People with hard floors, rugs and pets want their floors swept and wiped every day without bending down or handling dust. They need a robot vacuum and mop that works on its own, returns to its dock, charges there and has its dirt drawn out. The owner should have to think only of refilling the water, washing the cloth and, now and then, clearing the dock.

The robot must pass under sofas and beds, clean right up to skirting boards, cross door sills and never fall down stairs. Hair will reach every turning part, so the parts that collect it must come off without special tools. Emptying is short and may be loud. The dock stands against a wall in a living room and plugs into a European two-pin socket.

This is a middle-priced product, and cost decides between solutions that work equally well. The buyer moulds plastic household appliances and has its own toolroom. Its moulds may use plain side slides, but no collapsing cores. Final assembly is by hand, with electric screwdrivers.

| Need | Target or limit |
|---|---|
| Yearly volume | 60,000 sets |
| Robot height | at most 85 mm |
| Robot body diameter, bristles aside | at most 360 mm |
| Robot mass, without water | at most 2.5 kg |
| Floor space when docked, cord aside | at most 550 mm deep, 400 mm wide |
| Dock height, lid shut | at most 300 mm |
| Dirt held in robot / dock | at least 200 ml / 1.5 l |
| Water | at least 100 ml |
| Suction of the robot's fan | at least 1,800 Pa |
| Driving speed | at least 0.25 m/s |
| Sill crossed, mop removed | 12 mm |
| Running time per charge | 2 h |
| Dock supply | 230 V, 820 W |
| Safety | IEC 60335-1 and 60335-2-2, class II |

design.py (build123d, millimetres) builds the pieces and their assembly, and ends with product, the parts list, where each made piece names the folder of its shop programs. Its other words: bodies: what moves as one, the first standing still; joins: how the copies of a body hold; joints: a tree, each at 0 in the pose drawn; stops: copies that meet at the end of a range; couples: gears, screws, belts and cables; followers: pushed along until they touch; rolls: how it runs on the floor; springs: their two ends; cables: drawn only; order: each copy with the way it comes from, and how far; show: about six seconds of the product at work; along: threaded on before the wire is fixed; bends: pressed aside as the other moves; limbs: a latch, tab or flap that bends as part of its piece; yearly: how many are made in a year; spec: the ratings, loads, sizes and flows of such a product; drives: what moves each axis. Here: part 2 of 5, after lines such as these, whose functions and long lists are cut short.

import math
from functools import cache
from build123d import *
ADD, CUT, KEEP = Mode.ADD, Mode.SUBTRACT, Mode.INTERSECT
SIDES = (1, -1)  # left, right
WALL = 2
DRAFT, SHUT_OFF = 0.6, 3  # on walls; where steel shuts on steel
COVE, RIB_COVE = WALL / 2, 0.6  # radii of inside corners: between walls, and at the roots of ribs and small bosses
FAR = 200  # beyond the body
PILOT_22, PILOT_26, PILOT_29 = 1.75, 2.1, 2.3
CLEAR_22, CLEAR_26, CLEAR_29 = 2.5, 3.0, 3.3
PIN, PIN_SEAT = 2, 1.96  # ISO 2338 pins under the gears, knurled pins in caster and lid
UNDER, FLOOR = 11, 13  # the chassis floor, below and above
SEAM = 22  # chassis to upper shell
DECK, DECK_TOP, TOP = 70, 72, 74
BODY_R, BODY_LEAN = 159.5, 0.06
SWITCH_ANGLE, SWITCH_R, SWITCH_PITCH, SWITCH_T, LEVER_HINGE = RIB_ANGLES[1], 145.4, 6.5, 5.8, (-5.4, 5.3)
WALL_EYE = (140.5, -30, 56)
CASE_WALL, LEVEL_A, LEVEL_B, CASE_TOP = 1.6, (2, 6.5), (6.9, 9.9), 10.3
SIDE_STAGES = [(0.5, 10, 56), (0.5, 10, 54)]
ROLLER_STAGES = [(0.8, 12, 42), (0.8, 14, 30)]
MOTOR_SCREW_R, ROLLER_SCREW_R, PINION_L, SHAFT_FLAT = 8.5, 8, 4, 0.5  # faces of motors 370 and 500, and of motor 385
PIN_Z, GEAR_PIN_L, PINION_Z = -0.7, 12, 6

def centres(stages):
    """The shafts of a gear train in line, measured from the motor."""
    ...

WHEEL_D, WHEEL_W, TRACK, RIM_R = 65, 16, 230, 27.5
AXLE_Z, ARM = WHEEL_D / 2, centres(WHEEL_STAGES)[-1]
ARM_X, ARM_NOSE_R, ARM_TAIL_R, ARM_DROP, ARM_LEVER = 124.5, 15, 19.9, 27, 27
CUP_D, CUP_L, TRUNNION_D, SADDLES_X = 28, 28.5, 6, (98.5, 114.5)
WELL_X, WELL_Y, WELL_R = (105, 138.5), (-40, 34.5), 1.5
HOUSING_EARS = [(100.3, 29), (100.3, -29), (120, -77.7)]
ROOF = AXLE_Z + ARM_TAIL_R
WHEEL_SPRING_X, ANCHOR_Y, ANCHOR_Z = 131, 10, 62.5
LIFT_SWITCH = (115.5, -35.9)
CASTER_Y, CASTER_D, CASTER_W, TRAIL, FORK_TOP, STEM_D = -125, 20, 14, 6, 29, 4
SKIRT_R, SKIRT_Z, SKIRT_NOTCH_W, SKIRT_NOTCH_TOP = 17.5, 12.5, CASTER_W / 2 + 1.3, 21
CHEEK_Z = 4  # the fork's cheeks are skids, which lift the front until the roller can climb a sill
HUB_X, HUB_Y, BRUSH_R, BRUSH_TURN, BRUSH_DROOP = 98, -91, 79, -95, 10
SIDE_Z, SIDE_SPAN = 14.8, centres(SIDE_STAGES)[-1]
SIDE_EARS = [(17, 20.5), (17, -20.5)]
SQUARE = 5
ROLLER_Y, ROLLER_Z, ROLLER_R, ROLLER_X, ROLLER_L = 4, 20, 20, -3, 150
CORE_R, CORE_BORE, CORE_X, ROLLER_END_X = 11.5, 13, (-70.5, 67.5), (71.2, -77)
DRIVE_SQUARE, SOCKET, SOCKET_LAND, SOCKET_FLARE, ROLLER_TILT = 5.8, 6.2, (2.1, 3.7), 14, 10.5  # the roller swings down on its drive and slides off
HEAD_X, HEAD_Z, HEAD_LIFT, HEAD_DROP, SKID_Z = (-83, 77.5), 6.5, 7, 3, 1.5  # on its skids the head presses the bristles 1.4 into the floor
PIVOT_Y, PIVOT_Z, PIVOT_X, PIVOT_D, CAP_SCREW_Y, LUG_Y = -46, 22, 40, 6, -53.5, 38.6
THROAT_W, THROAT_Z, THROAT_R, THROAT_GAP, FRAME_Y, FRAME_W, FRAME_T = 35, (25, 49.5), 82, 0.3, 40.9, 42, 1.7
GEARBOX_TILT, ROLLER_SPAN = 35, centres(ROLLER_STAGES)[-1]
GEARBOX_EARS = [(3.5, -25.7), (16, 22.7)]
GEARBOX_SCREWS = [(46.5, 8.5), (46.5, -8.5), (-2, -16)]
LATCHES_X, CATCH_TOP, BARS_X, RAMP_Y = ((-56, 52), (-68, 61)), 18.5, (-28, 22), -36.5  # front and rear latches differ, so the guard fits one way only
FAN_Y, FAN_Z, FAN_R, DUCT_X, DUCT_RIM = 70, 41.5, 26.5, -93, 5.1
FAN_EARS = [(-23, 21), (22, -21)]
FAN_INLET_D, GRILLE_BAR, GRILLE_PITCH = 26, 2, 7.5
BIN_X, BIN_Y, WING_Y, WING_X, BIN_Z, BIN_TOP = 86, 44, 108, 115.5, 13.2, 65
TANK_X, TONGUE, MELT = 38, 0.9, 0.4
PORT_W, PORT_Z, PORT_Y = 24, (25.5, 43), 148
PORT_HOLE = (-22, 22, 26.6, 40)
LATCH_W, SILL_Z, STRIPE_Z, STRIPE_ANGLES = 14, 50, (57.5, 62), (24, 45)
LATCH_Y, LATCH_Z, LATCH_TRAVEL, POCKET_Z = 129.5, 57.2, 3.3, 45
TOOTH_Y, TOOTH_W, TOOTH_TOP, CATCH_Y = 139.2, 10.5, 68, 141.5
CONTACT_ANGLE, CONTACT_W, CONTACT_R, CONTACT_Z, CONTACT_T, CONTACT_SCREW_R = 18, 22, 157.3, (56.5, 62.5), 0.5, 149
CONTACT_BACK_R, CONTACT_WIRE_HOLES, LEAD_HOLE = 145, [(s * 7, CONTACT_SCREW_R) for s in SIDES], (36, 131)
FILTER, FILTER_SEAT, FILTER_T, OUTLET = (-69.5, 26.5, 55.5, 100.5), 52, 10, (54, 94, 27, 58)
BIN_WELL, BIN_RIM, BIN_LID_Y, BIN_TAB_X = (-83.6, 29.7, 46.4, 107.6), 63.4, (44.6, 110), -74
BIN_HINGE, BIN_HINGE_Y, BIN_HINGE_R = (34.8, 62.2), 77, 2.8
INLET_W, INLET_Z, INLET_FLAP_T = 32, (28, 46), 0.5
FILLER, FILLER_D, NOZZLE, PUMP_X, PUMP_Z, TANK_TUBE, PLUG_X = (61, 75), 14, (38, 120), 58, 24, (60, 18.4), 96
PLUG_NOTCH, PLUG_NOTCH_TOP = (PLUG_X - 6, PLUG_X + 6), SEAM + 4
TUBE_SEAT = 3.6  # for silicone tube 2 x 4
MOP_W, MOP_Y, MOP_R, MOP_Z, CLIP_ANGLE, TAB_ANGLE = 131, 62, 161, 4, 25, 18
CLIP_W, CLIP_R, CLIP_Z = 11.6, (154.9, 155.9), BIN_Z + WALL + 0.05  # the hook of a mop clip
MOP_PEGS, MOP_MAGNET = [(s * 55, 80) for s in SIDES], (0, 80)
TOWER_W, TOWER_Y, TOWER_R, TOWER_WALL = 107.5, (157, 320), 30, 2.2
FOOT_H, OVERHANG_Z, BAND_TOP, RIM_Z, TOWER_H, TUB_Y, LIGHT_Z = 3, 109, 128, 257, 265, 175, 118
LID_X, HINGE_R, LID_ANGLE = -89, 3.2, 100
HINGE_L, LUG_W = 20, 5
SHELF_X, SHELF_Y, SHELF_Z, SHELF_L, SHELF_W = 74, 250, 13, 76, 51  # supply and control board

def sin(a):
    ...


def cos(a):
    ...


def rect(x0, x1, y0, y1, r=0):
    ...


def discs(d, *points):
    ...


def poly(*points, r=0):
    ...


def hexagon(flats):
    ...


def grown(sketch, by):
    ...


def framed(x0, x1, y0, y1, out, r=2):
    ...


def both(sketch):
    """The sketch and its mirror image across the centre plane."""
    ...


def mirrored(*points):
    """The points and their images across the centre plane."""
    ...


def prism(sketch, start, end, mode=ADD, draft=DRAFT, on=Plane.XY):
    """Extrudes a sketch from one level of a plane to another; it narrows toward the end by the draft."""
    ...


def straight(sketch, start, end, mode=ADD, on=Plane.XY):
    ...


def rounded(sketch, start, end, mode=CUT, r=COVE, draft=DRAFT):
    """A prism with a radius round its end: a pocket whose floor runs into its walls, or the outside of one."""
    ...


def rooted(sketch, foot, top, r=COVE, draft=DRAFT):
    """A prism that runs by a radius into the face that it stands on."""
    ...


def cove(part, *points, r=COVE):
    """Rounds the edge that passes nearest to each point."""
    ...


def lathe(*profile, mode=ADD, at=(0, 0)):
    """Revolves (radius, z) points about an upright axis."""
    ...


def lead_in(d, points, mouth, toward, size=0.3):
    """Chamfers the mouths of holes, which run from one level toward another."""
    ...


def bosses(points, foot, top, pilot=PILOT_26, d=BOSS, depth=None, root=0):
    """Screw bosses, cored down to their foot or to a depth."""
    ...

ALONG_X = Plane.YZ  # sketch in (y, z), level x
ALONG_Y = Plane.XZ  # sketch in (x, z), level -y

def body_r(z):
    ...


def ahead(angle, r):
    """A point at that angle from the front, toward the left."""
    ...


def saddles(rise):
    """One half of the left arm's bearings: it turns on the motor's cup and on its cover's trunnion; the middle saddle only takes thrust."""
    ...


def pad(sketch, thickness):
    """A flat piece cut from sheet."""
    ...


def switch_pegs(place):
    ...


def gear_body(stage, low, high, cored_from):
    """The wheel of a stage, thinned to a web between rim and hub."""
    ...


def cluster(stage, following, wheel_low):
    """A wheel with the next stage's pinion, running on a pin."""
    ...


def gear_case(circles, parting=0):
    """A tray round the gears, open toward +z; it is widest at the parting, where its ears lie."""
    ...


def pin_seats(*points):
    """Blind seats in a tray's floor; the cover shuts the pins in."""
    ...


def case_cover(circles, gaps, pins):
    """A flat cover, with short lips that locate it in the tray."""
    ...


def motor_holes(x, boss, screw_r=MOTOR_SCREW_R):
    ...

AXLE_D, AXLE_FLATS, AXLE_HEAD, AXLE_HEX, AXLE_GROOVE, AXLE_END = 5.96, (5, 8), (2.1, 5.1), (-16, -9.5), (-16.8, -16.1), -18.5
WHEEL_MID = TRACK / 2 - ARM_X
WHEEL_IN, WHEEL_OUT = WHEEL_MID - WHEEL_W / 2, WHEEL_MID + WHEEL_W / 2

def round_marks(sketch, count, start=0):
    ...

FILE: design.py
@cache
def make_wheel_hub():
    with BuildPart() as p:
        web = AXLE_HEX[0] + 0.1
        lathe((0, web), (RIM_R - 2.2, web), (RIM_R - 2, WHEEL_IN), (RIM_R, WHEEL_IN), (RIM_R - 0.2, WHEEL_OUT), (RIM_R - 1.9, WHEEL_OUT), (RIM_R - 2.1, web + WALL),
              (9.2, web + WALL), (9, -3), (7.6, -3), (7.4, web + WALL), (5.2, web + WALL), (5.1, AXLE_HEX[1]), (0, AXLE_HEX[1]))  # the inner ring keeps hair out
        cove(p, *[(0, r, web + WALL) for r in (RIM_R - 2.1, 9.2, 7.4, 5.2)])
        prism(round_marks(rect(8.6, RIM_R - 1.5, -0.7, 0.7), 6), web + WALL, -6)
        prism(round_marks(rect(RIM_R - 1, RIM_R + 1.2, -1.2, 1.2), 6, 30), WHEEL_IN, WHEEL_OUT - 3)  # keys for the tyre
        straight(hexagon(AXLE_FLATS[0] + 0.05), web, AXLE_HEX[1], CUT)
    return p.part


@cache
def make_tyre():
    with BuildPart() as p:
        r = WHEEL_D / 2
        lathe((RIM_R - 1, WHEEL_IN), (r - 0.8, WHEEL_IN), (r - 0.1, WHEEL_IN + 1), (r, WHEEL_MID), (r - 0.1, WHEEL_OUT - 1), (r - 0.8, WHEEL_OUT), (RIM_R - 1, WHEEL_OUT))
        gaps = round_marks(rect(r - 2.4, r + 1, -2.25, 2.25), 24, 3.5)  # straight across: a sill's edge sinks in, and the next bar lands on the sill
        prism(gaps, WHEEL_IN, WHEEL_MID, CUT)
        prism(gaps, WHEEL_OUT, WHEEL_MID, CUT)
        add(make_wheel_hub(), mode=CUT)
    return p.part


def lift_switch(side):
    return Pos(side * LIFT_SWITCH[0], LIFT_SWITCH[1], ROOF + WALL) * (Pos(0, 0, SWITCH_T) * Rot(180, 0, 0) if side > 0 else Rot(0, 0, 180))


@cache
def make_wheel_housing_left():
    (x0, x1), y1, top = WELL_X, WELL_Y[1], ROOF + WALL
    inner_x, nose_y, step_y = SADDLES_X[0] - 1.6, -ARM - 17, WELL_Y[0] + 0.5
    guard_r = WHEEL_D / 2 + 1.6
    with BuildPart() as p:
        front = poly((inner_x, nose_y), (ARM_X - 1, nose_y), (ARM_X - 1, -61), (x1 + WALL, -61), (x1 + WALL, 0), (x0 - WALL, 0), (x0 - WALL, step_y + 1.5), (inner_x, step_y + 1.5))
        prism(front + rect(x0 - WALL, x1 + WALL, -10, y1 + WALL, WELL_R + WALL), AXLE_Z, top)
        with BuildPart():  # mudguard
            prism(rect(x0 - WALL, ARM_X + 1.8, -37, y1 - WALL), AXLE_Z, DECK)
            straight(discs(2 * guard_r + 3.6, (0, AXLE_Z)), x0 - 5, x1, KEEP, ALONG_X)
        cove(p, (ARM_X + 1.8, 0, top), *[(TRACK / 2, s * 28.4, top) for s in SIDES])
        cove(p, (x0 - WALL, step_y + 1.5, ROOF - 5))
        rounded(rect(x0, x1, step_y + 1.5, y1, WELL_R) + rect(SADDLES_X[1] + 1.6, x1, nose_y + WALL, 0), AXLE_Z, ROOF)
        rounded(rect(SADDLES_X[0] + 1.4, SADDLES_X[1] - 1.4, nose_y + WALL, step_y - 0.3, WELL_R), AXLE_Z, ROOF)
        with BuildPart(mode=CUT) as arch_room:
            prism(rect(x0, ARM_X - 0.2, -36, 36), AXLE_Z, DECK)
            straight(discs(2 * guard_r, (0, AXLE_Z)), x0 - 5, x1, KEEP, ALONG_X)
            fillet(arch_room.edges().filter_by(GeomType.ELLIPSE), COVE)
        add(saddles(-0.1), mode=CUT)
        stop_y = -ARM + ARM_LEVER * sin(ARM_DROP) + 2
        straight(poly((ARM_X - 6.6, -63), (x1 - 2.5, -63), (x1 - 2.5, -37), (ARM_X - 0.4, -37), (ARM_X - 0.4, stop_y), (ARM_X - 6.6, stop_y)), ROOF - 1, top, CUT)
        prism(rect(ARM_X - 2.4, ARM_X - 0.4, stop_y, stop_y + 5), top, top + 5)  # lower stop of the arm
        straight(switch_pegs(lift_switch(1)), top, top + 5)
        with BuildPart():  # the spring's eye lies in a slot, which the upper shell closes
            rooted(rect(WHEEL_SPRING_X - 1.4, WHEEL_SPRING_X + 1.4, ANCHOR_Y, y1 - 1), top, DECK - 0.6)
            straight(poly((y1, top + 1), (y1, DECK), (ANCHOR_Y + 5, DECK)), WHEEL_SPRING_X - 2, WHEEL_SPRING_X + 2, CUT, ALONG_X)
            prism(rect(WHEEL_SPRING_X - 3, WHEEL_SPRING_X + 3, ANCHOR_Y + 2.4, ANCHOR_Y + 3.7), DECK, ANCHOR_Z - 0.4, CUT)
        ears = [rect(x - 3.8, x0 - 0.5, y - 3.8, y + 3.8, 1.5) if y > nose_y else rect(x - 3.8, x + 3.4, y - 3.8, nose_y + 1, 1.5) for x, y in HOUSING_EARS]
        straight(Sketch() + ears - discs(CLEAR_26, *HOUSING_EARS), AXLE_Z, AXLE_Z + WALL)
        prism(rect(x1 + 0.1, WALL_EYE[0] + 2.4, WALL_EYE[1] - 2.2, WALL_EYE[1] + 2.2), AXLE_Z, WALL_EYE[2])
        prism(discs(PILOT_22, WALL_EYE[:2]), WALL_EYE[2], WALL_EYE[2] - 10, CUT)
    return p.part


def housing_shut_offs():
    """The left housing's core, where it meets the cavity on leaning flanks: in the open front and in the two saddles."""
    nose_y, lean = WALL - ARM - 17, -SHUT_OFF - 1
    with BuildPart() as front:
        prism(poly((SADDLES_X[1] + 1.5, nose_y), (ARM_X - 1.2, nose_y), (ARM_X - 1.2, -60.8), (WELL_X[1], -60.8), (WELL_X[1], 0), (SADDLES_X[1] + 1.5, 0)), ROOF, AXLE_Z, draft=lean)
    with BuildPart() as sides:
        for d, x0, x1 in ((CUP_D + 0.2, SADDLES_X[0] - 1.5, SADDLES_X[0] + 2), (TRUNNION_D + 0.55, WELL_X[1] + 1, WELL_X[1] + WALL)):
            with BuildPart():
                prism(rect(x0, x1, -FAR, 0), AXLE_Z + d / 2, AXLE_Z, draft=lean)
                straight(discs(d, (-ARM, AXLE_Z - 0.1)), 0, FAR, KEEP, ALONG_X)
    return [front.part, *sides.solids()]


@cache
def make_wheel_housing_right():
    with BuildPart() as p:
        add(make_wheel_housing_left().mirror(Plane.YZ))
    return p.part


# ---------------------------------------------------------------- caster

def caster_pin_hole():
    with BuildPart() as p:
        straight(discs(PIN_SEAT, (TRAIL, CASTER_D / 2)), -11, 60, on=ALONG_Y)
    return p.part


@cache
def make_caster_fork():
    with BuildPart() as p:
        lathe((0, 22), (4.2, 22), (4.3, FORK_TOP - WALL), (15.4, FORK_TOP - WALL), (15.7, SKIRT_Z), (SKIRT_R, SKIRT_Z), (17.2, FORK_TOP), (0, FORK_TOP))
        half = CASTER_W / 2 + 0.3
        prism(rect(0, 20, -SKIRT_NOTCH_W, SKIRT_NOTCH_W), SKIRT_Z, SKIRT_NOTCH_TOP, CUT)
        with BuildPart():
            prism(rect(-16, 16, half, half + 2.8) + rect(-16, 16, -half - 2.8, -half), FORK_TOP - WALL, CHEEK_Z - 0.5)
            straight(poly((-16, FORK_TOP), (-16, 13), (TRAIL - 3, CHEEK_Z), (TRAIL + 3, CHEEK_Z), (16, 13), (16, FORK_TOP)), -20, 20, KEEP, ALONG_Y)
            prism(discs(33), FORK_TOP, CHEEK_Z - 1.5, KEEP)
        fillet([e for e in p.edges() if abs(e.center().Z - FORK_TOP + WALL) < 0.01], COVE)  # under the roof
        straight(discs(STEM_D - 0.04), 22, FORK_TOP, CUT)
        lead_in(STEM_D, [(0, 0)], 22, FORK_TOP)
        add(caster_pin_hole(), mode=CUT)
    return p.part


@cache
def make_caster_roller():
    with BuildPart() as p:
        r, w = CASTER_D / 2, CASTER_W / 2
        with BuildSketch(Plane.XZ):
            with BuildLine():
                ThreePointArc((r - 2, -w), (r, 0), (r - 2, w))
                Polyline((r - 2, w), (r - 3.5, w), (r - 3.7, 1), (3.1, 1), (3, w), (1.16, w), (1.08, 0), (1.16, -w), (3, -w), (3.1, -1), (r - 3.7, -1), (r - 3.5, -w), (r - 2, -w))
            make_face()
        revolve(axis=Axis.Z)
    return p.part


STEM_HEAD, STEM_HEAD_D, STEM_GROOVE, STEM_END = (20.8, 22), 6.6, (37.2, 37.9), 39.4


@cache
def make_caster_stem():
    with BuildPart() as p:
        r = STEM_D / 2
        lathe((0, STEM_HEAD[0]), (STEM_HEAD_D / 2, STEM_HEAD[0]), (STEM_HEAD_D / 2, STEM_HEAD[1]), (r, STEM_HEAD[1]), (r, STEM_GROOVE[0]), (1.6, STEM_GROOVE[0]), (1.6, STEM_GROOVE[1]), (r, STEM_GROOVE[1]),
              (r, STEM_END - 0.3), (r - 0.3, STEM_END), (0, STEM_END))
    return p.part


# ---------------------------------------------------------------- side brushes

SIDE_PIN = SIDE_SPAN - centres(SIDE_STAGES)[1]
SIDE_SHAPE = [(0, 15.9), (SIDE_PIN, 16.6), (SIDE_SPAN, 13.4)]
BRUSH_TOP = 9.5


def side_ear_tabs():
    return Sketch() + [rect(x - 3.5, x + 3.5, math.copysign(15.6, y), y + math.copysign(3.5, y), 1.5) for x, y in SIDE_EARS] - discs(CLEAR_26, *SIDE_EARS)


@cache
def make_side_case():
    with BuildPart() as p:
        gear_case(SIDE_SHAPE, CASE_TOP)
        straight(side_ear_tabs(), CASE_TOP - WALL, CASE_TOP)
        prism(discs(10.7), 0, BRUSH_TOP + 1 - SIDE_Z)
        prism(discs(7.3), CASE_WALL, -5, CUT)
        lead_in(7.3, [(0, 0)], CASE_WALL, 0)
        pin_seats((SIDE_PIN, 0))
    return p.part


@cache
def make_side_lid():
    with BuildPart() as p:
        case_cover(SIDE_SHAPE, rect(-20, -2, -30, 30) + rect(SIDE_SPAN + 6, 60, -30, 30), [(SIDE_PIN, 0)])
        straight(side_ear_tabs(), CASE_TOP, CASE_TOP + CASE_WALL)
        straight(motor_holes(SIDE_SPAN, 6.4) + discs(2.6), CASE_TOP, CASE_TOP + CASE_WALL, CUT)
    return p.part


@cache
def make_side_cluster():
    return cluster(*SIDE_STAGES, False)


@cache
def make_side_output_gear():
    with BuildPart() as p:
        gear_body(SIDE_STAGES[1], LEVEL_A[0], LEVEL_A[0] + 3.5, LEVEL_A[0] + 3.5)
        prism(discs(2.6), LEVEL_A[0], CASE_TOP + CASE_WALL)
        prism(discs(7.1), LEVEL_A[0], BRUSH_TOP - SIDE_Z)
        straight(rect(-SQUARE / 2, SQUARE / 2, -SQUARE / 2, SQUARE / 2, 0.8), BRUSH_TOP - SIDE_Z, BRUSH_TOP - SIDE_Z - 3)
        prism(discs(PILOT_26), BRUSH_TOP - SIDE_Z - 3, LEVEL_A[0] + 1.5, CUT)
    return p.part


TUFT_ROOT, TUFT_T = (22, 5.6), 1.2
TUFTS = [Rot(0, 0, k * 120) for k in range(3)]


def tuft(on_floor):
    """The straight bristles point 4 below the floor, which bends them."""
    (root, high), free = TUFT_ROOT, 32
    line = lambda r: (r, high - (r - root) * sin(BRUSH_DROOP) / cos(BRUSH_DROOP))
    with BuildSketch() as side:
        with BuildLine():
            ways = [[(r, z + t) for r, z in (line(root), line(free), *([(55.5, 1.1), (BRUSH_R, 0.05)] if on_floor else [line(BRUSH_R)]))] for t in (0, TUFT_T)]
            for way in ways:
                Line(*way[:2])
                ThreePointArc(*way[1:]) if on_floor else Line(*way[1:])
            for end in (0, -1):
                Line(ways[0][end], ways[1][end])
        make_face()
    with BuildPart() as p:
        straight(poly((root, -1.5), (free, -1.5), (52, -2.3), (66, -3.8), (BRUSH_R, -6.3), (BRUSH_R, 6.3), (66, 3.8), (52, 2.3), (free, 1.5), (root, 1.5)), -10, 10)
        straight(Sketch() + [poly((60, k * 0.6), (BRUSH_R + 1, k * 1.33 - 0.25), (BRUSH_R + 1, k * 1.33 + 0.25)) for k in (-3, -1, 1, 3)], -10, 10, CUT)
        straight(side.sketch, -10, 10, KEEP, ALONG_Y)
    return p.part


@cache
def make_bristle_tuft():
    return tuft(True)


@cache
def make_side_brush():
    with BuildPart() as p:
        lathe((0, 4.5), (9, 4.5), (12, 5.5), (11.9, BRUSH_TOP), (10, BRUSH_TOP), (9.9, 6.7), (5.4, 6.7), (5.3, BRUSH_TOP), (0, BRUSH_TOP))
        for k in range(3):
            with BuildPart():
                straight(poly((10.5, 5.5), (20, 4.6), (30, 3), (29.9, 6.6), (20, 8.3), (10.5, 9)), -3, 3, on=ALONG_Y.rotated((0, 0, k * 120)))
                prism(Rot(0, 0, k * 120) * rect(0, 40, -2.7, 2.7), 2.5, BRUSH_TOP, KEEP)
        half = SQUARE / 2 + 0.05
        straight(rect(-half, half, -half, half, 0.8), BRUSH_TOP, BRUSH_TOP - 3, CUT)
        straight(discs(CLEAR_26), 0, BRUSH_TOP, CUT)
        add([place * make_bristle_tuft() for place in TUFTS], mode=CUT)
    return p.part


@cache
def make_felt_washer():
    return pad(discs(13) - discs(6.8), 1)


# ---------------------------------------------------------------- brush head

GEARBOX = Plane((HEAD_X[1], ROLLER_Y, ROLLER_Z), x_dir=(0, -cos(GEARBOX_TILT), sin(GEARBOX_TILT)), z_dir=(1, 0, 0))
GEARBOX_PIN = ROLLER_SPAN - centres(ROLLER_STAGES)[1]
GEARBOX_SHAPE = [(0, 14.8), (GEARBOX_PIN, 19.6), (ROLLER_SPAN, 13)]
CHAMBER_R = ROLLER_R + 1.5
HEAD_Y = (ROLLER_Y - CHAMBER_R - WALL - 0.3, ROLLER_Y + CHAMBER_R + WALL + 0.3)
HEAD_BACK = [(HEAD_Y[1] + 1.1, THROAT_Z[0]), (HEAD_Y[1], HEAD_Z)]  # under the throat; it leans for the mould's shut-off
HEAD_ARM = [(HEAD_Y[0], HEAD_Z), (HEAD_Y[0] - 3, 17)]  # where the arms leave the chamber
CAP_SLOT_W, CAP_SLOT_TOP = 7.3, ROLLER_Z + 7


def arch(r):
    """Side view of the roller's chamber."""
    with BuildSketch() as s:
        with Locations((ROLLER_Y, ROLLER_Z)):
            Circle(r)
        with Locations((ROLLER_Y, HEAD_Z)):
            Rectangle(4 * r, 2 * r, align=(Align.CENTER, Align.MAX), mode=CUT)
        add(poly(*[(ROLLER_Y + side * u, z) for side, u, z in ((1, r + 0.3, HEAD_Z), (1, r * cos(1), ROLLER_Z + r * sin(1)), (-1, r * cos(1), ROLLER_Z + r * sin(1)), (-1, r + 0.3, HEAD_Z))]))
    return s.sketch


def throat_core():
    with BuildPart() as p:
        prism(rect(-THROAT_W + WALL, THROAT_W - WALL, THROAT_Z[0] + WALL, THROAT_Z[1] - WALL, 2), -40, -10, on=ALONG_Y)
        arc = rect(25, 90, FLOOR, THROAT_Z[1] + 1) - discs(2 * (THROAT_R - THROAT_GAP), (PIVOT_Y, PIVOT_Z))  # the throat's end is curved about the pivot
        flat = rect(PIVOT_Y + THROAT_R - THROAT_GAP - 0.1, 90, FLOOR, 30)
        straight(arc + flat, -THROAT_W - 0.3, THROAT_W + 0.3, on=ALONG_X)
    return p.part


def gearbox_seat():
    with BuildPart() as p:
        straight(rect(-45, 50, HEAD_Z - 1, 60), HEAD_X[1], 140, on=ALONG_X)
        straight(discs(19.8), 0, -4, on=GEARBOX)
        straight(discs(5.3, (GEARBOX_PIN, 0)), 0, PIN_Z - 0.6, on=GEARBOX)
        straight(discs(PILOT_26, *GEARBOX_EARS), 0, -8, on=GEARBOX)
    return p.part


@cache
def make_head_housing():
    (x0, x1), (front, rear) = HEAD_X, HEAD_Y
    with BuildPart() as p:
        straight(arch(CHAMBER_R + WALL), x0 - 1, x1 + 1, on=ALONG_X)
        for u, v in GEARBOX_EARS:  # lugs for the gearbox
            _, y, z = GEARBOX.from_local_coords((u, v))
            prism(rect(x1 - 9.5, x1 + 1, y - 3, y + 3), HEAD_Z, z + 2.8)
        prism(rect(x0, x1 + 0.6, -60, 60), HEAD_Z, 60, KEEP)
        back = [*HEAD_BACK, (0, HEAD_Z)]
        with BuildPart():  # throat, with an apron that covers the frame's opening when the head is up
            straight(poly((0, 40), (8, THROAT_Z[1]), (38, THROAT_Z[1]), (38, 13.5), (33.6, 13.5), (33.4, THROAT_Z[0]), *back), -40, 40, on=ALONG_X)
            prism(rect(-THROAT_W - 0.2, THROAT_W + 0.2, -20, 60), HEAD_Z, 60, KEEP)
        with BuildPart():  # lugs that land on the chassis when the robot is lifted
            straight(poly((0, 38), (12, 38), (LUG_Y, 29), (LUG_Y, THROAT_Z[0]), *back), -40, 40, on=ALONG_X)
            prism(both(rect(THROAT_W - 1.5, THROAT_W + 2.8, -20, 60)), HEAD_Z, 60, KEEP)
        with BuildPart():  # arms to the pivot
            straight(poly(*HEAD_ARM, (PIVOT_Y, 17), (PIVOT_Y - 3.8, 19), (PIVOT_Y - 3.6, 25), (PIVOT_Y, 26.5), (-10, 26.5), (-10, HEAD_Z)), -50, 50, on=ALONG_X)
            prism(both(rect(PIVOT_X - 1.7, PIVOT_X + 1.7, -60, 0)), HEAD_Z, 30, KEEP)
        for s in SIDES:
            straight(discs(PIVOT_D, (PIVOT_Y, PIVOT_Z)), s * PIVOT_X, s * (PIVOT_X + 6), on=ALONG_X)
        prism(Sketch() + [rect(x - 5, x + 5, y, ROLLER_Y) for y, places in zip((front - 1.8, rear + 1.8), LATCHES_X) for x in places], HEAD_Z, CATCH_TOP)  # catches for the guard
        with BuildPart(mode=CUT) as chamber:
            straight(arch(CHAMBER_R), x0, x1, on=ALONG_X)
            prism(rect(x0 + WALL, x1 - WALL, -60, 60), HEAD_Z, 60, KEEP)
            fillet([e for e in chamber.edges() if e.center().Z > HEAD_Z + 1 and abs(e.center().X) > 50], COVE)
        cove(p, (0, 33.4, THROAT_Z[0]), r=0.8)
        cove(p, (0, *HEAD_BACK[0]), r=0.8)
        prism(rect(x0 - 1, x0 + 4, ROLLER_Y - CAP_SLOT_W, ROLLER_Y + CAP_SLOT_W), HEAD_Z, CAP_SLOT_TOP, CUT)  # slot for the bearing cap
        add(throat_core(), mode=CUT)
        add(gearbox_seat(), mode=CUT)
    return p.part


@cache
def make_throat_frame():
    """Stands still on the bin's gasket, while the head's throat swings along its curved front. Drawn on its back, +z toward the head."""
    half, low, top, pivot = THROAT_W - 0.4, 22.3, 61.5, (PIVOT_Z, FRAME_Y - PIVOT_Y)
    sill, lintel = INLET_Z[0] - 0.3, INLET_Z[1] - 1
    opening = (WALL - half, half - WALL, sill, lintel)
    with BuildPart() as p:
        straight(rect(-FRAME_W, FRAME_W, FLOOR, DECK - 0.1, 2), 0, FRAME_T)
        straight(poly((FLOOR, FRAME_T - 0.8), (FLOOR + 0.8, FRAME_T), (FLOOR, FRAME_T)), -FRAME_W, FRAME_W, CUT, ALONG_X)  # lead-in, and room for the root of the chassis wall
        rooted(rect(-half, half, low, top, 1), FRAME_T, 18, 0.8)
        straight(discs(2 * THROAT_R, pivot), -FRAME_W, FRAME_W, CUT, ALONG_X)
        prism(rect(*opening, 2), 0, 18, CUT)
        straight(poly((sill, 0.8), (low + 2.2, 5), (low + 2, 18), (sill + 1, 18), (sill + 1, 0.8)), WALL + 2 - half, half - WALL - 2, CUT, ALONG_X)  # ramp from the lowered throat
        straight(framed(*opening, 1.8, 3.8) - framed(*opening, 0.6, 2.6), 0, -1.1)  # a narrow bead seals with a few newtons
        with BuildPart(mode=CUT) as hollow:
            prism(rect(WALL - half, half - WALL, lintel + 3.5, top - WALL, WELL_R), 0, 18)
            straight(discs(2 * (THROAT_R + WALL), pivot), -FRAME_W, FRAME_W, CUT, ALONG_X)
            fillet(hollow.faces().filter_by(GeomType.CYLINDER).edges(), 0.8)
    return p.part


@cache
def make_pivot_cap():
    with BuildPart() as p:
        reach = PIVOT_Y - CAP_SCREW_Y + 6
        straight(rect(-1.7, 3.5, 3, reach, 1) + rect(-1.7, 1.7, 0, 4) + discs(7) - discs(CLEAR_26), 0, WALL)
    return p.part


@cache
def make_roller_gear_case():
    with BuildPart() as p:
        gear_case(GEARBOX_SHAPE)
        bosses(GEARBOX_SCREWS, 0, CASE_TOP, PILOT_22, 4.6, 8.5)
        for u, v in GEARBOX_EARS:
            straight((discs(7, (u, v)) + poly((u - 3.3, v), (u + 3.3, v), (GEARBOX_PIN + 6, 0), (GEARBOX_PIN - 6, 0))) - discs(CLEAR_26, (u, v)), 0, CASE_WALL)
        straight(discs(19.6) - discs(15.94), 0, -2.9)  # seat of a ball bearing 688
        lead_in(15.94, [(0, 0)], -2.9, 0)
        pin_seats((GEARBOX_PIN, 0))
        straight(discs(13.5) + motor_holes(ROLLER_SPAN, 10, ROLLER_SCREW_R), 0, CASE_WALL, CUT)
    return p.part


@cache
def make_roller_gear_cover():
    with BuildPart() as p:
        case_cover(GEARBOX_SHAPE, rect(-20, -3, -30, 5) + rect(ROLLER_SPAN - 3, ROLLER_SPAN + 3, -30, 30), [(GEARBOX_PIN, 0)])
        straight(discs(5.4, *GEARBOX_SCREWS), CASE_TOP, CASE_TOP + CASE_WALL)
        straight(discs(CLEAR_22, *GEARBOX_SCREWS), CASE_TOP, CASE_TOP + CASE_WALL, CUT)
    return p.part


@cache
def make_roller_cluster():
    return cluster(*ROLLER_STAGES, False)


@cache
def make_roller_gear():
    with BuildPart() as p:
        gear_body(ROLLER_STAGES[1], *LEVEL_A, LEVEL_A[1])
        straight(discs(10), LEVEL_A[0], 0)
        lathe((0, 0), (4.01, 0), (4.01, -5.1), (3.8, -5.4), (0, -5.4))
        prism(framed(0, 0, 0, 0, DRIVE_SQUARE / 2, 0.8), -5.4, -12.5)
        prism(discs(3), LEVEL_A[1], -10.5, CUT)
    return p.part


SLOT_NECK, SLOT_W, SLOT_R, KEY_L = 2.2, 5.2, (8.1, 9.9), 2.5
ROW_X, ROW_T = (CORE_X[0] + 0.2, CORE_X[1] - KEY_L - 0.2), 2


def slot_foot(play):
    return rect(play - SLOT_W / 2, SLOT_W / 2 - play, SLOT_R[0] + play, SLOT_R[1] - play)


def core_section():
    """Four T-slots hold the rows by their feet."""
    return discs(2 * CORE_R) - discs(CORE_BORE) - round_marks(slot_foot(0) + rect(-SLOT_NECK / 2, SLOT_NECK / 2, SLOT_R[0] + 1, CORE_R + 1), 4)


@cache
def make_roller_core():
    with BuildPart() as p:
        straight(core_section(), *CORE_X, on=ALONG_X)
    return p.part


def brush_row(radius, gaps):
    with BuildPart() as p:
        straight(slot_foot(0.1) + (rect(-ROW_T / 2, ROW_T / 2, SLOT_R[0] + 1, radius) & discs(2 * radius)), *ROW_X, on=ALONG_X)
        straight(Sketch() + [rect(x - w / 2, x + w / 2, -9, 9) for x, w in gaps], CORE_R, radius, CUT)
    return p.part


BAR_GAPS = [(x, 5) for x in BARS_X]


@cache
def make_roller_blade():
    return brush_row(ROLLER_R - 0.3, BAR_GAPS)


@cache
def make_bristle_row():
    return brush_row(ROLLER_R, BAR_GAPS + [(ROLLER_X + s * x, 1.5) for x in (3.5, 10.5, 17.5, 33, 40, 47, 54, 61) for s in SIDES])

@cache
def make_roller_coupling():
    """Closes the slots and keys into them. Its square socket flares both ways from a short land, so the roller can tilt on the drive."""
    face, spigot = ROLLER_END_X[0] - CORE_X[1], CORE_BORE / 2 - 0.03
    with BuildPart() as p:
        lathe((0, 0), (5.8, 0), (6, face - 1.5), (CORE_R, face - 1.5), (CORE_R, face), (spigot, face), (spigot, face + 2.7), (spigot - 0.3, face + 3.5), (0, face + 3.5))
        straight(round_marks(slot_foot(0.1), 4), face, face + KEY_L)
        socket = framed(0, 0, 0, 0, SOCKET / 2, 0.8)
        straight(socket, *SOCKET_LAND, CUT)
        for start, end in zip(SOCKET_LAND, (0, face + 3.5)):
            prism(socket, start, end, CUT, -SOCKET_FLARE)
    return p.part


@cache
def make_roller_end():
    """Closes the slots at the free end, and seats a ball bearing 688."""
    face, spigot = CORE_X[0] - ROLLER_END_X[1], CORE_BORE / 2 - 0.03
    with BuildPart() as p:
        lathe((8.4, 0), (10.1, 0), (10.2, 5), (CORE_R, 5), (CORE_R, face), (spigot, face), (spigot, face + 2.7), (spigot - 0.3, face + 3.5), (4.8, face + 3.5), (4.7, 5.5),
              (6.5, 5.5), (6.8, 5), (7.98, 5), (7.98, 2.1), (8.02, 0.5))
    return p.part


CAP_TAB, CAP_SHOULDER = 3.5, ROLLER_END_X[1] - HEAD_X[0]


@cache
def make_bearing_cap():
    with BuildPart() as p:
        tab, ring = CAP_TAB, CAP_SHOULDER
        prism(rect(HEAD_Z - ROLLER_Z, 7, -7, 7, 1), tab, 0)
        lathe((0, tab), (12.8, tab), (12.7, ring + 2.5), (11.3, ring + 2.5), (11.2, ring - 0.7), (5, ring - 0.7), (5, ring), (4.01, ring), (4.01, ring + 4.7), (3.7, ring + 5), (0, ring + 5))  # the rim shields the bearing from hair
        prism(discs(4.6), 0, ring + 3, CUT)
        straight(rect(HEAD_Z - ROLLER_Z + 2, -4.5, -5, 5, 1), 0, 2.2, CUT)
    return p.part


GUARD_Y = (ROLLER_Y - CHAMBER_R - 4.4, ROLLER_Y + CHAMBER_R + 4.4)
RAMP = [(GUARD_Y[0] - 3, HEAD_Z), (RAMP_Y, 14.6), (RAMP_Y, 12.3)]
HOOK_W, HOOK = 4, [(-0.15, -0.55), (1.2, 0.8), (1.15, 1.1), (-0.3, 3.5), (-1.3, 3.5)]
MOUTH = 15.5


@cache
def make_brush_guard():
    with BuildPart() as p:
        low, (x0, x1), front = HEAD_Z - WALL, (HEAD_X[0] - 2.2, HEAD_X[1]), RAMP[0][0]
        straight(poly((GUARD_Y[1] + 2, low), (GUARD_Y[1] + 2, HEAD_Z), *RAMP, (front + 0.3, low)), x0, x1, on=ALONG_X)  # the ramp lifts the head over sills
        edges = [ROLLER_X - ROLLER_L / 2, *BARS_X, ROLLER_X + ROLLER_L / 2]
        straight(Sketch() + [rect(a + 1, b - 1, ROLLER_Y - MOUTH, ROLLER_Y + MOUTH, 2) for a, b in zip(edges, edges[1:])], low, HEAD_Z, CUT)
        for x in (x0 + 1.5, x1 - 3.5):
            straight(poly((ROLLER_Y - 24, low), (ROLLER_Y - 4, SKID_Z), (ROLLER_Y + 2, SKID_Z), (ROLLER_Y + 20, low)), x, x + 2.4, on=ALONG_X)
        straight(rect(x0, HEAD_X[0] - 0.2, ROLLER_Y - 6, ROLLER_Y + 6), HEAD_Z, HEAD_Z + 3)  # keeps the roller on its drive
        for y, way, places in zip(GUARD_Y, SIDES, LATCHES_X):  # snap hooks that pull off over 45 degree ramps, each over its window
            for x in places:
                straight(rect(x - HOOK_W - 0.8, x + HOOK_W + 0.8, y, y + way * 2.1) + [rect(x + s * HOOK_W, x + s * (HOOK_W + 0.8), y - way, y) for s in SIDES], low, HEAD_Z, CUT)
                with BuildPart():
                    straight(poly((y, HEAD_Z), *[(y + way * u, CATCH_TOP + v) for u, v in HOOK], (y - way * 1.5, HEAD_Z)), x - 5, x + 5, on=ALONG_X)
                    prism(rect(x - HOOK_W, x + HOOK_W, y - 5, y + 5), HEAD_Z, CATCH_TOP + 4, KEEP)
    return p.part


SCRAPER = [(0, 0), (0, -1), (-2.5, -2.4), (-2, -2.9), (1.5, -1.2), (6, -1.2), (6, 0)]


@cache
def make_scraper():
    with BuildPart() as p:
        straight(poly(*SCRAPER), -ROLLER_L / 2, ROLLER_L / 2, on=ALONG_X)
    return p.part


# ---------------------------------------------------------------- fan

FAN = Plane((DUCT_X, FAN_Y, FAN_Z), x_dir=(0, -1, 0), z_dir=(-1, 0, 0))
DUCT_FRAME, GASKET_T = (FAN_Y - OUTLET[1], FAN_Y - OUTLET[0], OUTLET[2] - FAN_Z, OUTLET[3] - FAN_Z), 3


@cache
def make_fan_duct():
    with BuildPart() as p:
        straight(rect(FAN_Y - 101.5, FAN_Y - 42, FLOOR - FAN_Z, DECK - 0.1 - FAN_Z, 2), 0, WALL)
        bars = [Pos(0, k * GRILLE_PITCH) * rect(-FAN_R, FAN_R, -GRILLE_BAR / 2, GRILLE_BAR / 2) for k in (-1, 0, 1)]
        straight(discs(FAN_INLET_D) - bars, 0, WALL, CUT)  # a grille keeps fingers from the impeller when the bin is out
        rooted(framed(*DUCT_FRAME, 3.8, 4.8) - framed(*DUCT_FRAME, 0.2, 1.2), 0, -DUCT_RIM)
        bosses(FAN_EARS, WALL, WALL + 8, d=5.6)
    return p.part


@cache
def make_duct_gasket():
    return pad(framed(*DUCT_FRAME, 4, 5) - framed(*DUCT_FRAME, 0, 1), GASKET_T)


@cache
def make_fan_gasket():
    return pad(discs(42) - discs(27), 4)


# ---------------------------------------------------------------- bin, tank and mop

def bin_outline():
    return poly(*[(s * x, y) for s in SIDES for x, y in ((BIN_X - 1.3, BIN_Y), (BIN_X, BIN_Y + 2.6), (BIN_X, WING_Y), (WING_X, WING_Y), (WING_X, 170))[::s]])


def with_channel(x):
    """Plan of the bin's inside from its right wall to x, with the channel to the port."""
    inner, front, channel = BIN_X - WALL, BIN_Y + WALL, PORT_W + 1.5
    return poly((-inner, front), (x, front), (x, WING_Y), (channel, WING_Y), (channel, 170), (-channel, 170), (-channel, WING_Y), (-inner, WING_Y), r=1.5)


def tank():
    return rect(TANK_X, BIN_X - WALL, BIN_Y + WALL, WING_Y, 1.5)


def bin_rooms():
    """Dust room, water tank, and a dry room in each wing, which drains through the notch of the mop's clip."""
    return with_channel(TANK_X - WALL) + tank() + both(rect(PORT_W + 1.5 + WALL, 109, WING_Y + WALL, 170, 1.5))


def weld_line(inside, outside):
    """An unbroken band round the tank and round the dust room, measured from the walls' inner faces."""
    rooms = (with_channel(BIN_X - WALL) & discs(2 * (BODY_R - WALL)), tank())
    return Sketch() + [grown(room, outside) - grown(room, inside) for room in rooms]


def skin(inset, low, high, mode=KEEP):
    lathe((0, low), (body_r(low) - inset, low), (body_r(high) - inset, high), (0, high), mode=mode)


def port_core():
    with BuildPart() as p:
        prism(framed(-PORT_W, PORT_W, *PORT_Z, 0.3), -PORT_Y - 28.6, -PORT_Y, on=ALONG_Y)
        straight(rect(*PORT_HOLE, 1.5), -PORT_Y, 3 - PORT_Y, on=ALONG_Y)
        with BuildPart():  # the line round the bin's back, and a sunk stripe beyond each contact
            straight(rect(-125, 125, WING_Y - 1, FAR), SILL_Z - 1.4, SILL_Z - 0.6)
            straight(both(rect(*[CONTACT_R * sin(a) for a in STRIPE_ANGLES], WING_Y - 1, FAR)), *STRIPE_Z)
            skin(0.5, SEAM, BIN_TOP, CUT)
        straight(rect(-125, 125, PORT_Z[0] - 1, STRIPE_Z[1]), -PORT_Y - 28.6, -FAR - 10, on=ALONG_Y)
    return p.part


def inlet_core():
    with BuildPart() as p:
        straight(rect(-INLET_W, INLET_W, *INLET_Z, 2), 0, -BIN_Y - 3, on=ALONG_Y)
    return p.part


def outlet_core():
    with BuildPart() as p:
        straight(rect(*OUTLET, 1), BIN_WELL[0] + 0.6, -160, on=ALONG_X)
    return p.part


def bin_pin_core(d, reach):
    with BuildPart() as p:
        straight(discs(d, BIN_HINGE), -BIN_HINGE_Y - reach, 0, on=ALONG_Y)
    return p.part


def contact_marks(sketch):
    return Rot(0, 0, CONTACT_ANGLE) * sketch + Rot(0, 0, -CONTACT_ANGLE) * sketch


@cache
def make_bin_shell():
    ceiling, shelf, (x0, x1, y0, y1) = BIN_TOP - WALL, CONTACT_Z[1], BIN_WELL
    (hinge_x, hinge_z), r, lid_end = BIN_HINGE, BIN_HINGE_R, BIN_LID_Y[1] + 0.3
    stop_x, trough_z, shaft_x = hinge_x + r * (1 - cos(LID_ANGLE)) / sin(LID_ANGLE), hinge_z - r - 0.3, FILTER[0] - 2.5
    notch, shaft_z = (BIN_TAB_X - 8, BIN_TAB_X + 8, lid_end, 126), OUTLET[2] - 1.3
    with BuildPart() as p:
        prism(bin_outline(), SEAM, BIN_TOP)
        skin(0, SEAM, BIN_TOP)
        straight(poly((BIN_Y, BIN_TOP - 1.3), (BIN_Y + 2.6, BIN_TOP + 0.1), (BIN_Y, BIN_TOP + 0.1)), hinge_x, FAR, CUT, ALONG_X)  # lead-in under the roof
        with BuildPart(mode=CUT) as rooms:
            prism(bin_rooms(), SEAM, ceiling)
            skin(WALL, SEAM, ceiling)
            cove(rooms, *mirrored((PORT_W + 3.5, 154, 40), (109, 112.5, 40)))
            fillet(rooms.edges().group_by(Axis.Z)[-1], 0.8)
        with BuildPart():  # stock behind the wells, the pockets and the port
            prism(rect(x0 - 1.4, x1 + WALL, y0 - 1.4, y1 + WALL), ceiling, FILTER_SEAT - WALL)
            prism(rect(x0 - 1.4, shaft_x + WALL, y0 - 1.4, y1 + WALL - 0.2), FILTER_SEAT - WALL, shaft_z - WALL)
            prism(rect(x1 + 1, stop_x + WALL, y0 - 1.4, lid_end + WALL), ceiling, trough_z - WALL)
            prism(rect(x0 - 4, x1 + 1, y1 + 1, lid_end + WALL), ceiling, BIN_RIM - WALL)
            prism(framed(*notch, WALL, 5), ceiling, 55)
            prism(rect(-64.5, 64.5, LATCH_Y - 12, 170), ceiling, shelf - WALL)
            prism(rect(-PORT_W - 2.5, PORT_W + 2.5, LATCH_Y - 10, 170), ceiling, POCKET_Z - WALL)
            prism(rect(-PORT_W - 2.5, PORT_W + 2.5, PORT_Y - WALL, 170), POCKET_Z, PORT_Z[0] - WALL)
            prism(discs(FILLER_D + 11, FILLER) + Pos(*FILLER) * rect(-8, 8, 0, 24, 4), ceiling, ceiling - WALL)
            prism(contact_marks(discs(5, (0, CONTACT_SCREW_R))), ceiling, 54.5)
            skin(1, SEAM, BIN_TOP)
        front, back, channel, dry = BIN_Y + WALL, PORT_Y - WALL, PORT_W + 1.5, PORT_W + 3.5
        cove(p, *[at for y in (front, WING_Y) for at in ((-50, y, FILTER_SEAT - WALL), (shaft_x + WALL, y, 35))])  # under the well
        cove(p, (x1 + WALL, BIN_HINGE_Y, trough_z - WALL), (TANK_X - WALL, BIN_HINGE_Y, trough_z - WALL), (stop_x + WALL, BIN_HINGE_Y, ceiling))  # under and beside the hinge
        cove(p, (0, back, POCKET_Z - WALL), *mirrored((channel, LATCH_Y, POCKET_Z - WALL), (channel, back, 33), (channel, LATCH_Y - 10, 52)), (0, y1 + WALL, BIN_RIM - WALL))  # in the channel
        cove(p, *mirrored((dry, LATCH_Y, shelf - WALL), (36, 152, shelf - WALL)), r=0.8)  # in the wings
        cove(p, *mirrored((*ahead(180 - CONTACT_ANGLE, CONTACT_SCREW_R - 2.5), shelf - WALL)), (BIN_TAB_X, lid_end, 55), (BIN_TAB_X, notch[3] + WALL, ceiling))
        cove(p, *mirrored((BIN_X, WING_Y, 40)), r=RIB_COVE)

        # under the lid the filter lies in a well, from which a shaft leads the clean air to the fan
        straight(rect(-BIN_X + 0.3, stop_x, BIN_Y - 1, lid_end) + rect(BIN_TAB_X - 7, BIN_TAB_X + 7, lid_end, lid_end + 4), BIN_TOP, BIN_RIM, CUT)
        rounded(rect(*BIN_WELL, 4), BIN_RIM, FILTER_SEAT)
        rounded(rect(x0, shaft_x, y0, y1, 4), BIN_RIM, shaft_z)
        straight(rect(*FILTER, 1), FILTER_SEAT, FILTER_SEAT - WALL, CUT)
        rounded(rect(*notch, 3), BIN_TOP, 57)
        rounded(rect(hinge_x - r - 0.3, stop_x, BIN_Y - 3, lid_end), BIN_TOP, trough_z, r=0.8)
        with BuildPart():  # the lid's hinge lug
            straight(discs(2 * r, BIN_HINGE) + poly((hinge_x - r - 1, trough_z), (stop_x + 0.5, trough_z), (stop_x + 0.5, BIN_TOP), (hinge_x, BIN_TOP), (hinge_x - r - 1, hinge_z)), 0, -FAR, on=ALONG_Y)
            prism(rect(0, FAR, BIN_HINGE_Y - LUG_W, BIN_HINGE_Y + LUG_W), trough_z, BIN_TOP, KEEP)

        # latch and contacts
        prism(rect(-62, 62, LATCH_Y - 10, 170) & discs(2 * 154.7), BIN_TOP, shelf, CUT)
        with BuildSketch(mode=Mode.PRIVATE) as pocket:
            add(rect(-PORT_W - 1, PORT_W + 1, LATCH_Y - 8, 170) & discs(2 * 154.6))
            add(both(rect(LATCH_W + 1.2, LATCH_W + 2.8, 0, TOOTH_Y - 0.4) + rect(LATCH_W + 1.2, LATCH_W + 2.8, CATCH_Y + 0.55, FAR)), mode=CUT)  # guides for the latch's wings
            fillet([v for v in pocket.vertices() if abs(v.Y - TOOTH_Y) > 5], 1.2)
        rounded(pocket.sketch, shelf, POCKET_Z, r=0.8)
        prism(rect(-LATCH_W, LATCH_W, 150, 170), BIN_TOP, SILL_Z, CUT)  # the finger presses the latch, and draws the bin out by this sill
        prism(discs(5.6, (0, LATCH_Y)), POCKET_Z, LATCH_Z)
        prism(discs(PILOT_26, (0, LATCH_Y)), LATCH_Z, POCKET_Z, CUT)
        half = CONTACT_W / 2 + 0.2
        straight(contact_marks(rect(-half, half, 150, 170)), shelf, BIN_TOP, CUT)
        prism(contact_marks(rect(-half, half, CONTACT_R - CONTACT_T - 0.4, 170)), shelf, CONTACT_Z[0] - 0.2, CUT)
        straight(contact_marks(discs(PILOT_22, (0, CONTACT_SCREW_R))), shelf, 55.3, CUT)
        straight(discs(5, LEAD_HOLE), shelf, shelf - WALL, CUT)

        straight(discs(FILLER_D + 7, FILLER) + Pos(*FILLER) * rect(-6, 6, 0, 22, 2), BIN_TOP, ceiling, CUT)
        straight(discs(FILLER_D, FILLER), ceiling, ceiling - WALL, CUT)
        straight(rect(*PLUG_NOTCH, WING_Y - 1, WING_Y + 2.5), SEAM, PLUG_NOTCH_TOP, CUT)
        straight(weld_line(-0.1, TONGUE + 0.1), SEAM, SEAM + 1.2, CUT)
        add([port_core(), inlet_core(), outlet_core(), bin_pin_core(PIN_SEAT, LUG_W + 2)], mode=CUT)
    return p.part


BIN_FLOOR_SKIN = [(0, BIN_Z), (154.6, BIN_Z), (158, 16), (BODY_R, SEAM), (0, SEAM)]
CLIP_NOTCH = (-12.5, 12.5, 152, 170)


def clip_marks(sketch, angle=CLIP_ANGLE):
    return Rot(0, 0, angle) * sketch + Rot(0, 0, -angle) * sketch


def bin_floor_core():
    """A pin that reaches the tank's wall through the notch of a clip, and the ledges in the bin's back."""
    with BuildPart() as p:
        straight(rect(-33, 33, 0, FAR), 17, 18.2)
        straight(both(rect(104, 112, WING_Y + 1, FAR)), 19, 20.2)
        lathe((0, 16), (157.5, 16), (BODY_R - 0.5, SEAM), (0, SEAM), mode=CUT)
        straight(discs(TUBE_SEAT, TANK_TUBE), 1 - WING_Y, -FAR, on=ALONG_Y)
        straight(rect(-125, 125, 16, 21), -170, -FAR - 10, on=ALONG_Y)
    return p.part


@cache
def make_bin_floor():
    inside, top, channel = BIN_Z + WALL, SEAM - MELT, PORT_W + 1.5
    with BuildPart() as p:
        prism(bin_outline(), top, BIN_Z)
        cove(p, *mirrored((BIN_X, WING_Y, 18)), r=RIB_COVE)
        cove(p, *mirrored((BIN_X, 80, BIN_Z)))  # clear of the roots of the bay's walls
        lathe(*BIN_FLOOR_SKIN, mode=KEEP)
        with BuildPart(mode=CUT):
            rounded(bin_rooms(), top, inside, ADD)
            with BuildPart(mode=KEEP) as dish:
                lathe((0, inside), (154, inside), (156.2, 17), (BODY_R - WALL, SEAM), (0, SEAM))
                cove(dish, (0, 154, inside), (0, 156.2, 17), r=WALL)
        cove(p, *mirrored((channel, 154.7, 19.3), (channel + WALL, 154.4, 19.3)), r=RIB_COVE)
        foot, end, sill = LATCH_Y - 14, PORT_Y - WALL - 0.5, PORT_HOLE[2] - 0.3
        with BuildPart():  # a ramp up to the port's sill, hollow from below
            straight(poly((foot, inside), (end, sill), (end + 0.2, inside)), -30, 30, on=ALONG_X)
            slope = Plane((0, foot, inside), x_dir=(1, 0, 0), z_dir=(0, end - foot, sill - inside))
            coves = both(rect(channel - COVE, channel + 0.5, -COVE, 0.3) - discs(2 * COVE, (channel - COVE, -COVE)))
            straight(coves, -3, 20, on=slope)
            with BuildPart(mode=KEEP):
                straight(rect(-channel - 1, channel + 1, 0, FAR), inside, top)
                prism(rect(0.4 - channel, channel - 0.4, 0, FAR), top, sill)
        cove(p, (0, end, inside))
        with BuildPart(mode=CUT) as hollow:
            straight(poly((foot - 5, BIN_Z - 2), (end - 1.8, sill - 2.7), (end - 1.6, BIN_Z - 2)), -30, 30, on=ALONG_X)
            prism(rect(2.2 - channel, channel - 2.2, 0, FAR), BIN_Z - 2, sill, KEEP)
            fillet([e for e in hollow.edges() if e.center().Z > BIN_Z], COVE)
        prism(clip_marks(rect(*CLIP_NOTCH)), SEAM, inside, CUT)  # notches for the mop's clips
        straight(clip_marks(rect(-12.4, 12.4, 155.5, 170)) + clip_marks(rect(-4.5, 4.5, 155.7, 170), TAB_ANGLE), BIN_Z, inside, CUT)
        rooted(discs(10, *MOP_PEGS), inside, 21)
        rounded(discs(6.1, *MOP_PEGS), BIN_Z, 19, r=RIB_COVE)
        lead_in(6.1, MOP_PEGS, BIN_Z, SEAM, 0.8)
        rooted(discs(9.6, MOP_MAGNET), inside, inside + 2.6)
        straight(discs(6.05, MOP_MAGNET), BIN_Z, BIN_Z + 3, CUT)
        rooted(discs(7, NOZZLE), inside, 20)
        straight(discs(TUBE_SEAT, NOZZLE), 20, inside + 0.8, CUT)
        straight(discs(1.6, NOZZLE), BIN_Z, inside + 1, CUT)
        rooted(Sketch() + [rect(x, x + 1.5, NOZZLE[1] - 6, NOZZLE[1] + 6) for x in (PUMP_X + 7, PUMP_X + 22)], inside, PUMP_Z, RIB_COVE)  # pump's cradle
        rooted(Sketch() + [rect(x - 0.8, x + 0.8, WING_Y + 5, WING_Y + 8.5) for x in (PLUG_X - 6, PLUG_X + 3.6)], inside, SEAM + 4, RIB_COVE)  # take the pins' push on the pad plug
        straight(weld_line(0, TONGUE), top, top + 1.2)
        prism(weld_line(0.15, TONGUE - 0.15), top + 1.2, SEAM + 1.2, draft=30)  # energy director; drawn before it melts and the seam closes
        add(bin_floor_core(), mode=CUT)
    return p.part


BIN_SEAL_W, BIN_SEAL_SQUEEZE = 3.5, 1


@cache
def make_bin_lid():
    (x, z), r, (y0, y1), inset = BIN_HINGE, BIN_HINGE_R, BIN_LID_Y, BIN_SEAL_SQUEEZE - BIN_SEAL_W
    with BuildPart() as p:
        edge = (discs(2 * r, BIN_HINGE) - discs(2 * (r - BIN_TOP + BIN_RIM), BIN_HINGE)) & rect(x, FAR, z, FAR)
        straight(rect(0.7 - BIN_X, x, BIN_RIM, BIN_TOP) + edge, -y0, -y1, on=ALONG_Y)
        straight(rect(BIN_TAB_X - 6, BIN_TAB_X + 6, y1 - 3, y1 + 5, 2), BIN_RIM, BIN_TOP)  # finger tab
        straight(poly((y0, BIN_TOP - 1), (y0 + WALL, BIN_TOP), (y0, BIN_TOP)), -FAR, x, CUT, ALONG_X)
        straight(discs(2 * r, BIN_HINGE), -BIN_HINGE_Y - HINGE_L / 2, -BIN_HINGE_Y + HINGE_L / 2, on=ALONG_Y)
        straight(rect(x - r - 1.3, FAR, BIN_HINGE_Y - LUG_W - 0.3, BIN_HINGE_Y + LUG_W + 0.3), FILTER_SEAT, BIN_TOP, CUT)
        straight(framed(*BIN_WELL, inset, 1.5) - framed(*BIN_WELL, inset - 1.2, 0.5), BIN_RIM, BIN_RIM - GASKET_T)  # backs the seal
        prism(discs(2.6, *[(u, v) for u in (FILTER[0] + 12, FILTER[1] - 12) for v in (FILTER[2] - 0.3, FILTER[3] + 0.3)]), BIN_RIM, FILTER_SEAT + 1.2)  # hold the filter down
        add(bin_pin_core(PIN + 0.1, HINGE_L / 2 + 3.5), mode=CUT)
    return p.part


@cache
def make_bin_lid_seal():
    """Its edge is squeezed in the well, which also keeps the lid shut."""
    return pad(framed(*BIN_WELL, BIN_SEAL_SQUEEZE, 5) - framed(*BIN_WELL, BIN_SEAL_SQUEEZE - BIN_SEAL_W, 1.5), GASKET_T)


@cache
def make_bin_latch():
    with BuildPart() as p:
        half, low, back = LATCH_W - 0.4, POCKET_Z + LATCH_TRAVEL, CATCH_Y + 0.15
        straight(rect(-half, half, LATCH_Y - 6.5, TOOTH_Y + 2, 1.5), LATCH_Z - WALL, LATCH_Z)
        straight(rect(-half, half, TOOTH_Y + 0.5, 153.6, 1.5), SILL_Z, SILL_Z + WALL)  # finger ledge
        with BuildPart():  # the tooth, with a guided wing at each side
            prism(rect(-LATCH_W - 4, LATCH_W + 4, TOOTH_Y, back), SILL_Z, TOOTH_TOP)
            prism(both(rect(TOOTH_W, 30, 0, FAR)), TOOTH_TOP, BIN_TOP - 0.5, CUT)
            prism(rect(-30, 30, LATCH_Y, TOOTH_Y + 0.12), SILL_Z, LATCH_Z - WALL, CUT)
        cove(p, (0, TOOTH_Y, LATCH_Z), (0, back, SILL_Z + WALL), r=0.8)
        with BuildPart():  # ramps of 35 degrees
            straight(poly((TOOTH_Y - 4.5, LATCH_Z), (TOOTH_Y + 1, LATCH_Z), (TOOTH_Y + 1, TOOTH_TOP), (TOOTH_Y + 0.2, TOOTH_TOP), (TOOTH_Y - 4.4, TOOTH_TOP - 3.2)), -half, half, on=ALONG_X)
            prism(both(rect(TOOTH_W - 3, TOOTH_W - 1.2, 0, FAR)), LATCH_Z, DECK, KEEP)
        rooted(discs(8.8, (0, LATCH_Y)), LATCH_Z - WALL, low, RIB_COVE)
        prism(discs(5.85, (0, LATCH_Y)), low, LATCH_Z, CUT)
    return p.part


@cache
def make_charging_contact():
    with BuildPart() as p:
        t, (low, shelf) = CONTACT_T, CONTACT_Z
        side = rect(CONTACT_BACK_R, CONTACT_R, low, shelf + t)
        side = side.faces()[0].fillet_2d(2 * t, [side.vertices().sort_by_distance((FAR, FAR, 0))[0]])
        straight(side - rect(100, CONTACT_R - t, 0, shelf, t), -CONTACT_W / 2, CONTACT_W / 2, on=ALONG_X)
        straight(discs(CLEAR_22, (0, CONTACT_SCREW_R)) + discs(1.5, *CONTACT_WIRE_HOLES), shelf, shelf + t, CUT)
    return p.part


@cache
def make_filler_plug():
    with BuildPart() as p:
        r = FILLER_D / 2
        lathe((0, 0), (r - 1.5, 0), (r - 1.5, -3.5), (r - 0.4, -3.5), (r + 0.25, -2.6), (r + 0.25, 0), (r + 3, 0), (r + 3, 1.6), (0, 1.6))
        straight(rect(-3.5, 3.5, r, r + 7, 1.5), 0, 1.6)  # pull tab
        straight(discs(0.8), 0, 1.6, CUT)  # lets air in as the pump draws
    return p.part


@cache
def make_inlet_flap():
    return pad(framed(-INLET_W, INLET_W, INLET_Z[0], INLET_Z[1] + 2.3, 1.5, 1), INLET_FLAP_T)


@cache
def make_port_flap():
    return pad(rect(-PORT_W + 0.8, PORT_W - 0.8, PORT_Z[0] + 0.3, PORT_Z[1] - 0.1, 1.5), 1)


@cache
def make_inlet_gasket():
    return pad(rect(-INLET_W - 5, INLET_W + 5, SEAM, 51, 3) - rect(-INLET_W, INLET_W, INLET_Z[0], INLET_Z[1] - 1, 2), GASKET_T)


def mop_outline(out):
    return discs(2 * (MOP_R + out)) & rect(-MOP_W - out, MOP_W + out, MOP_Y - out, FAR, 6 + out)


@cache
def make_mop_plate():
    with BuildPart() as p:
        top, y = MOP_Z + WALL, NOZZLE[1]
        straight(mop_outline(0), MOP_Z, top)
        straight(mop_outline(0) - mop_outline(-1.4), top, top + 1.5)
        prism(rect(-75, 75, y - 4, y + 4, 3.9) - rect(-73.6, 73.6, y - 2.6, y + 2.6, 2.5), top, BIN_Z)  # spreads the water
        prism(rect(-70, 70, MOP_PEGS[0][1] - 0.7, MOP_PEGS[0][1] + 0.7), top, BIN_Z)
        straight(discs(1.6, *[(x, y) for x in (-66, -22, 22, 66)]), MOP_Z, top, CUT)
        prism(discs(6.05, *MOP_PEGS), top, 18.5)
        prism(discs(3, *MOP_PEGS), 18.5, top, CUT)
        prism(discs(9, MOP_MAGNET), top, BIN_Z)  # a pair of magnets holds the front up
        straight(discs(6.05, MOP_MAGNET), BIN_Z, BIN_Z - 3, CUT)
        prism(discs(5.6, MOP_MAGNET), MOP_Z, BIN_Z - 4.6, CUT)
        prism(clip_marks(rect(-4, 4, 156.2, 157.6), TAB_ANGLE), top, BIN_Z)  # locating tabs
        straight(clip_marks(rect(-CLIP_W - 0.8, CLIP_W + 0.8, CLIP_R[0] - 1, CLIP_R[1] + 0.7)), MOP_Z, top, CUT)
        for s in SIDES:
            with BuildPart():
                straight(poly((155.8, MOP_Z), (CLIP_R[1], CLIP_Z), (CLIP_R[0], CLIP_Z), (154.95, CLIP_Z + 0.6), (156.2, 18.2), (156.9, 18.2), (157.15, top), (157.15, MOP_Z)), -13, 13, on=ALONG_X.rotated((0, 0, s * CLIP_ANGLE)))
                side = poly((-CLIP_W - 0.2, 0), (CLIP_W + 0.2, 0), (CLIP_W, 18.2), (-CLIP_W, 18.2), r=4)
                straight(side, -150, -165, KEEP, ALONG_Y.rotated((0, 0, s * CLIP_ANGLE)))
    return p.part


@cache
def make_mop_cloth():
    return pad(mop_outline(1.5), 3)


@cache
def make_hook_tape():
    return pad(rect(-90, 90, -10, 10, 2), 1)


# ---------------------------------------------------------------- tower

def tower_outline(inset):
    return framed(-TOWER_W, TOWER_W, *TOWER_Y, -inset, TOWER_R - inset)


BAND_INSET = 1.1


def tub_outline(inset):
    """As the tower, with the front set back."""
    inset += BAND_INSET + 0.1
    rear = tower_outline(inset) & rect(-FAR, FAR, SHELF_Y, 400)
    return rear + (rect(inset - TOWER_W, TOWER_W - inset, TUB_Y + inset - BAND_INSET - 0.1, 400, 19 - inset) & rect(-FAR, FAR, 0, SHELF_Y))
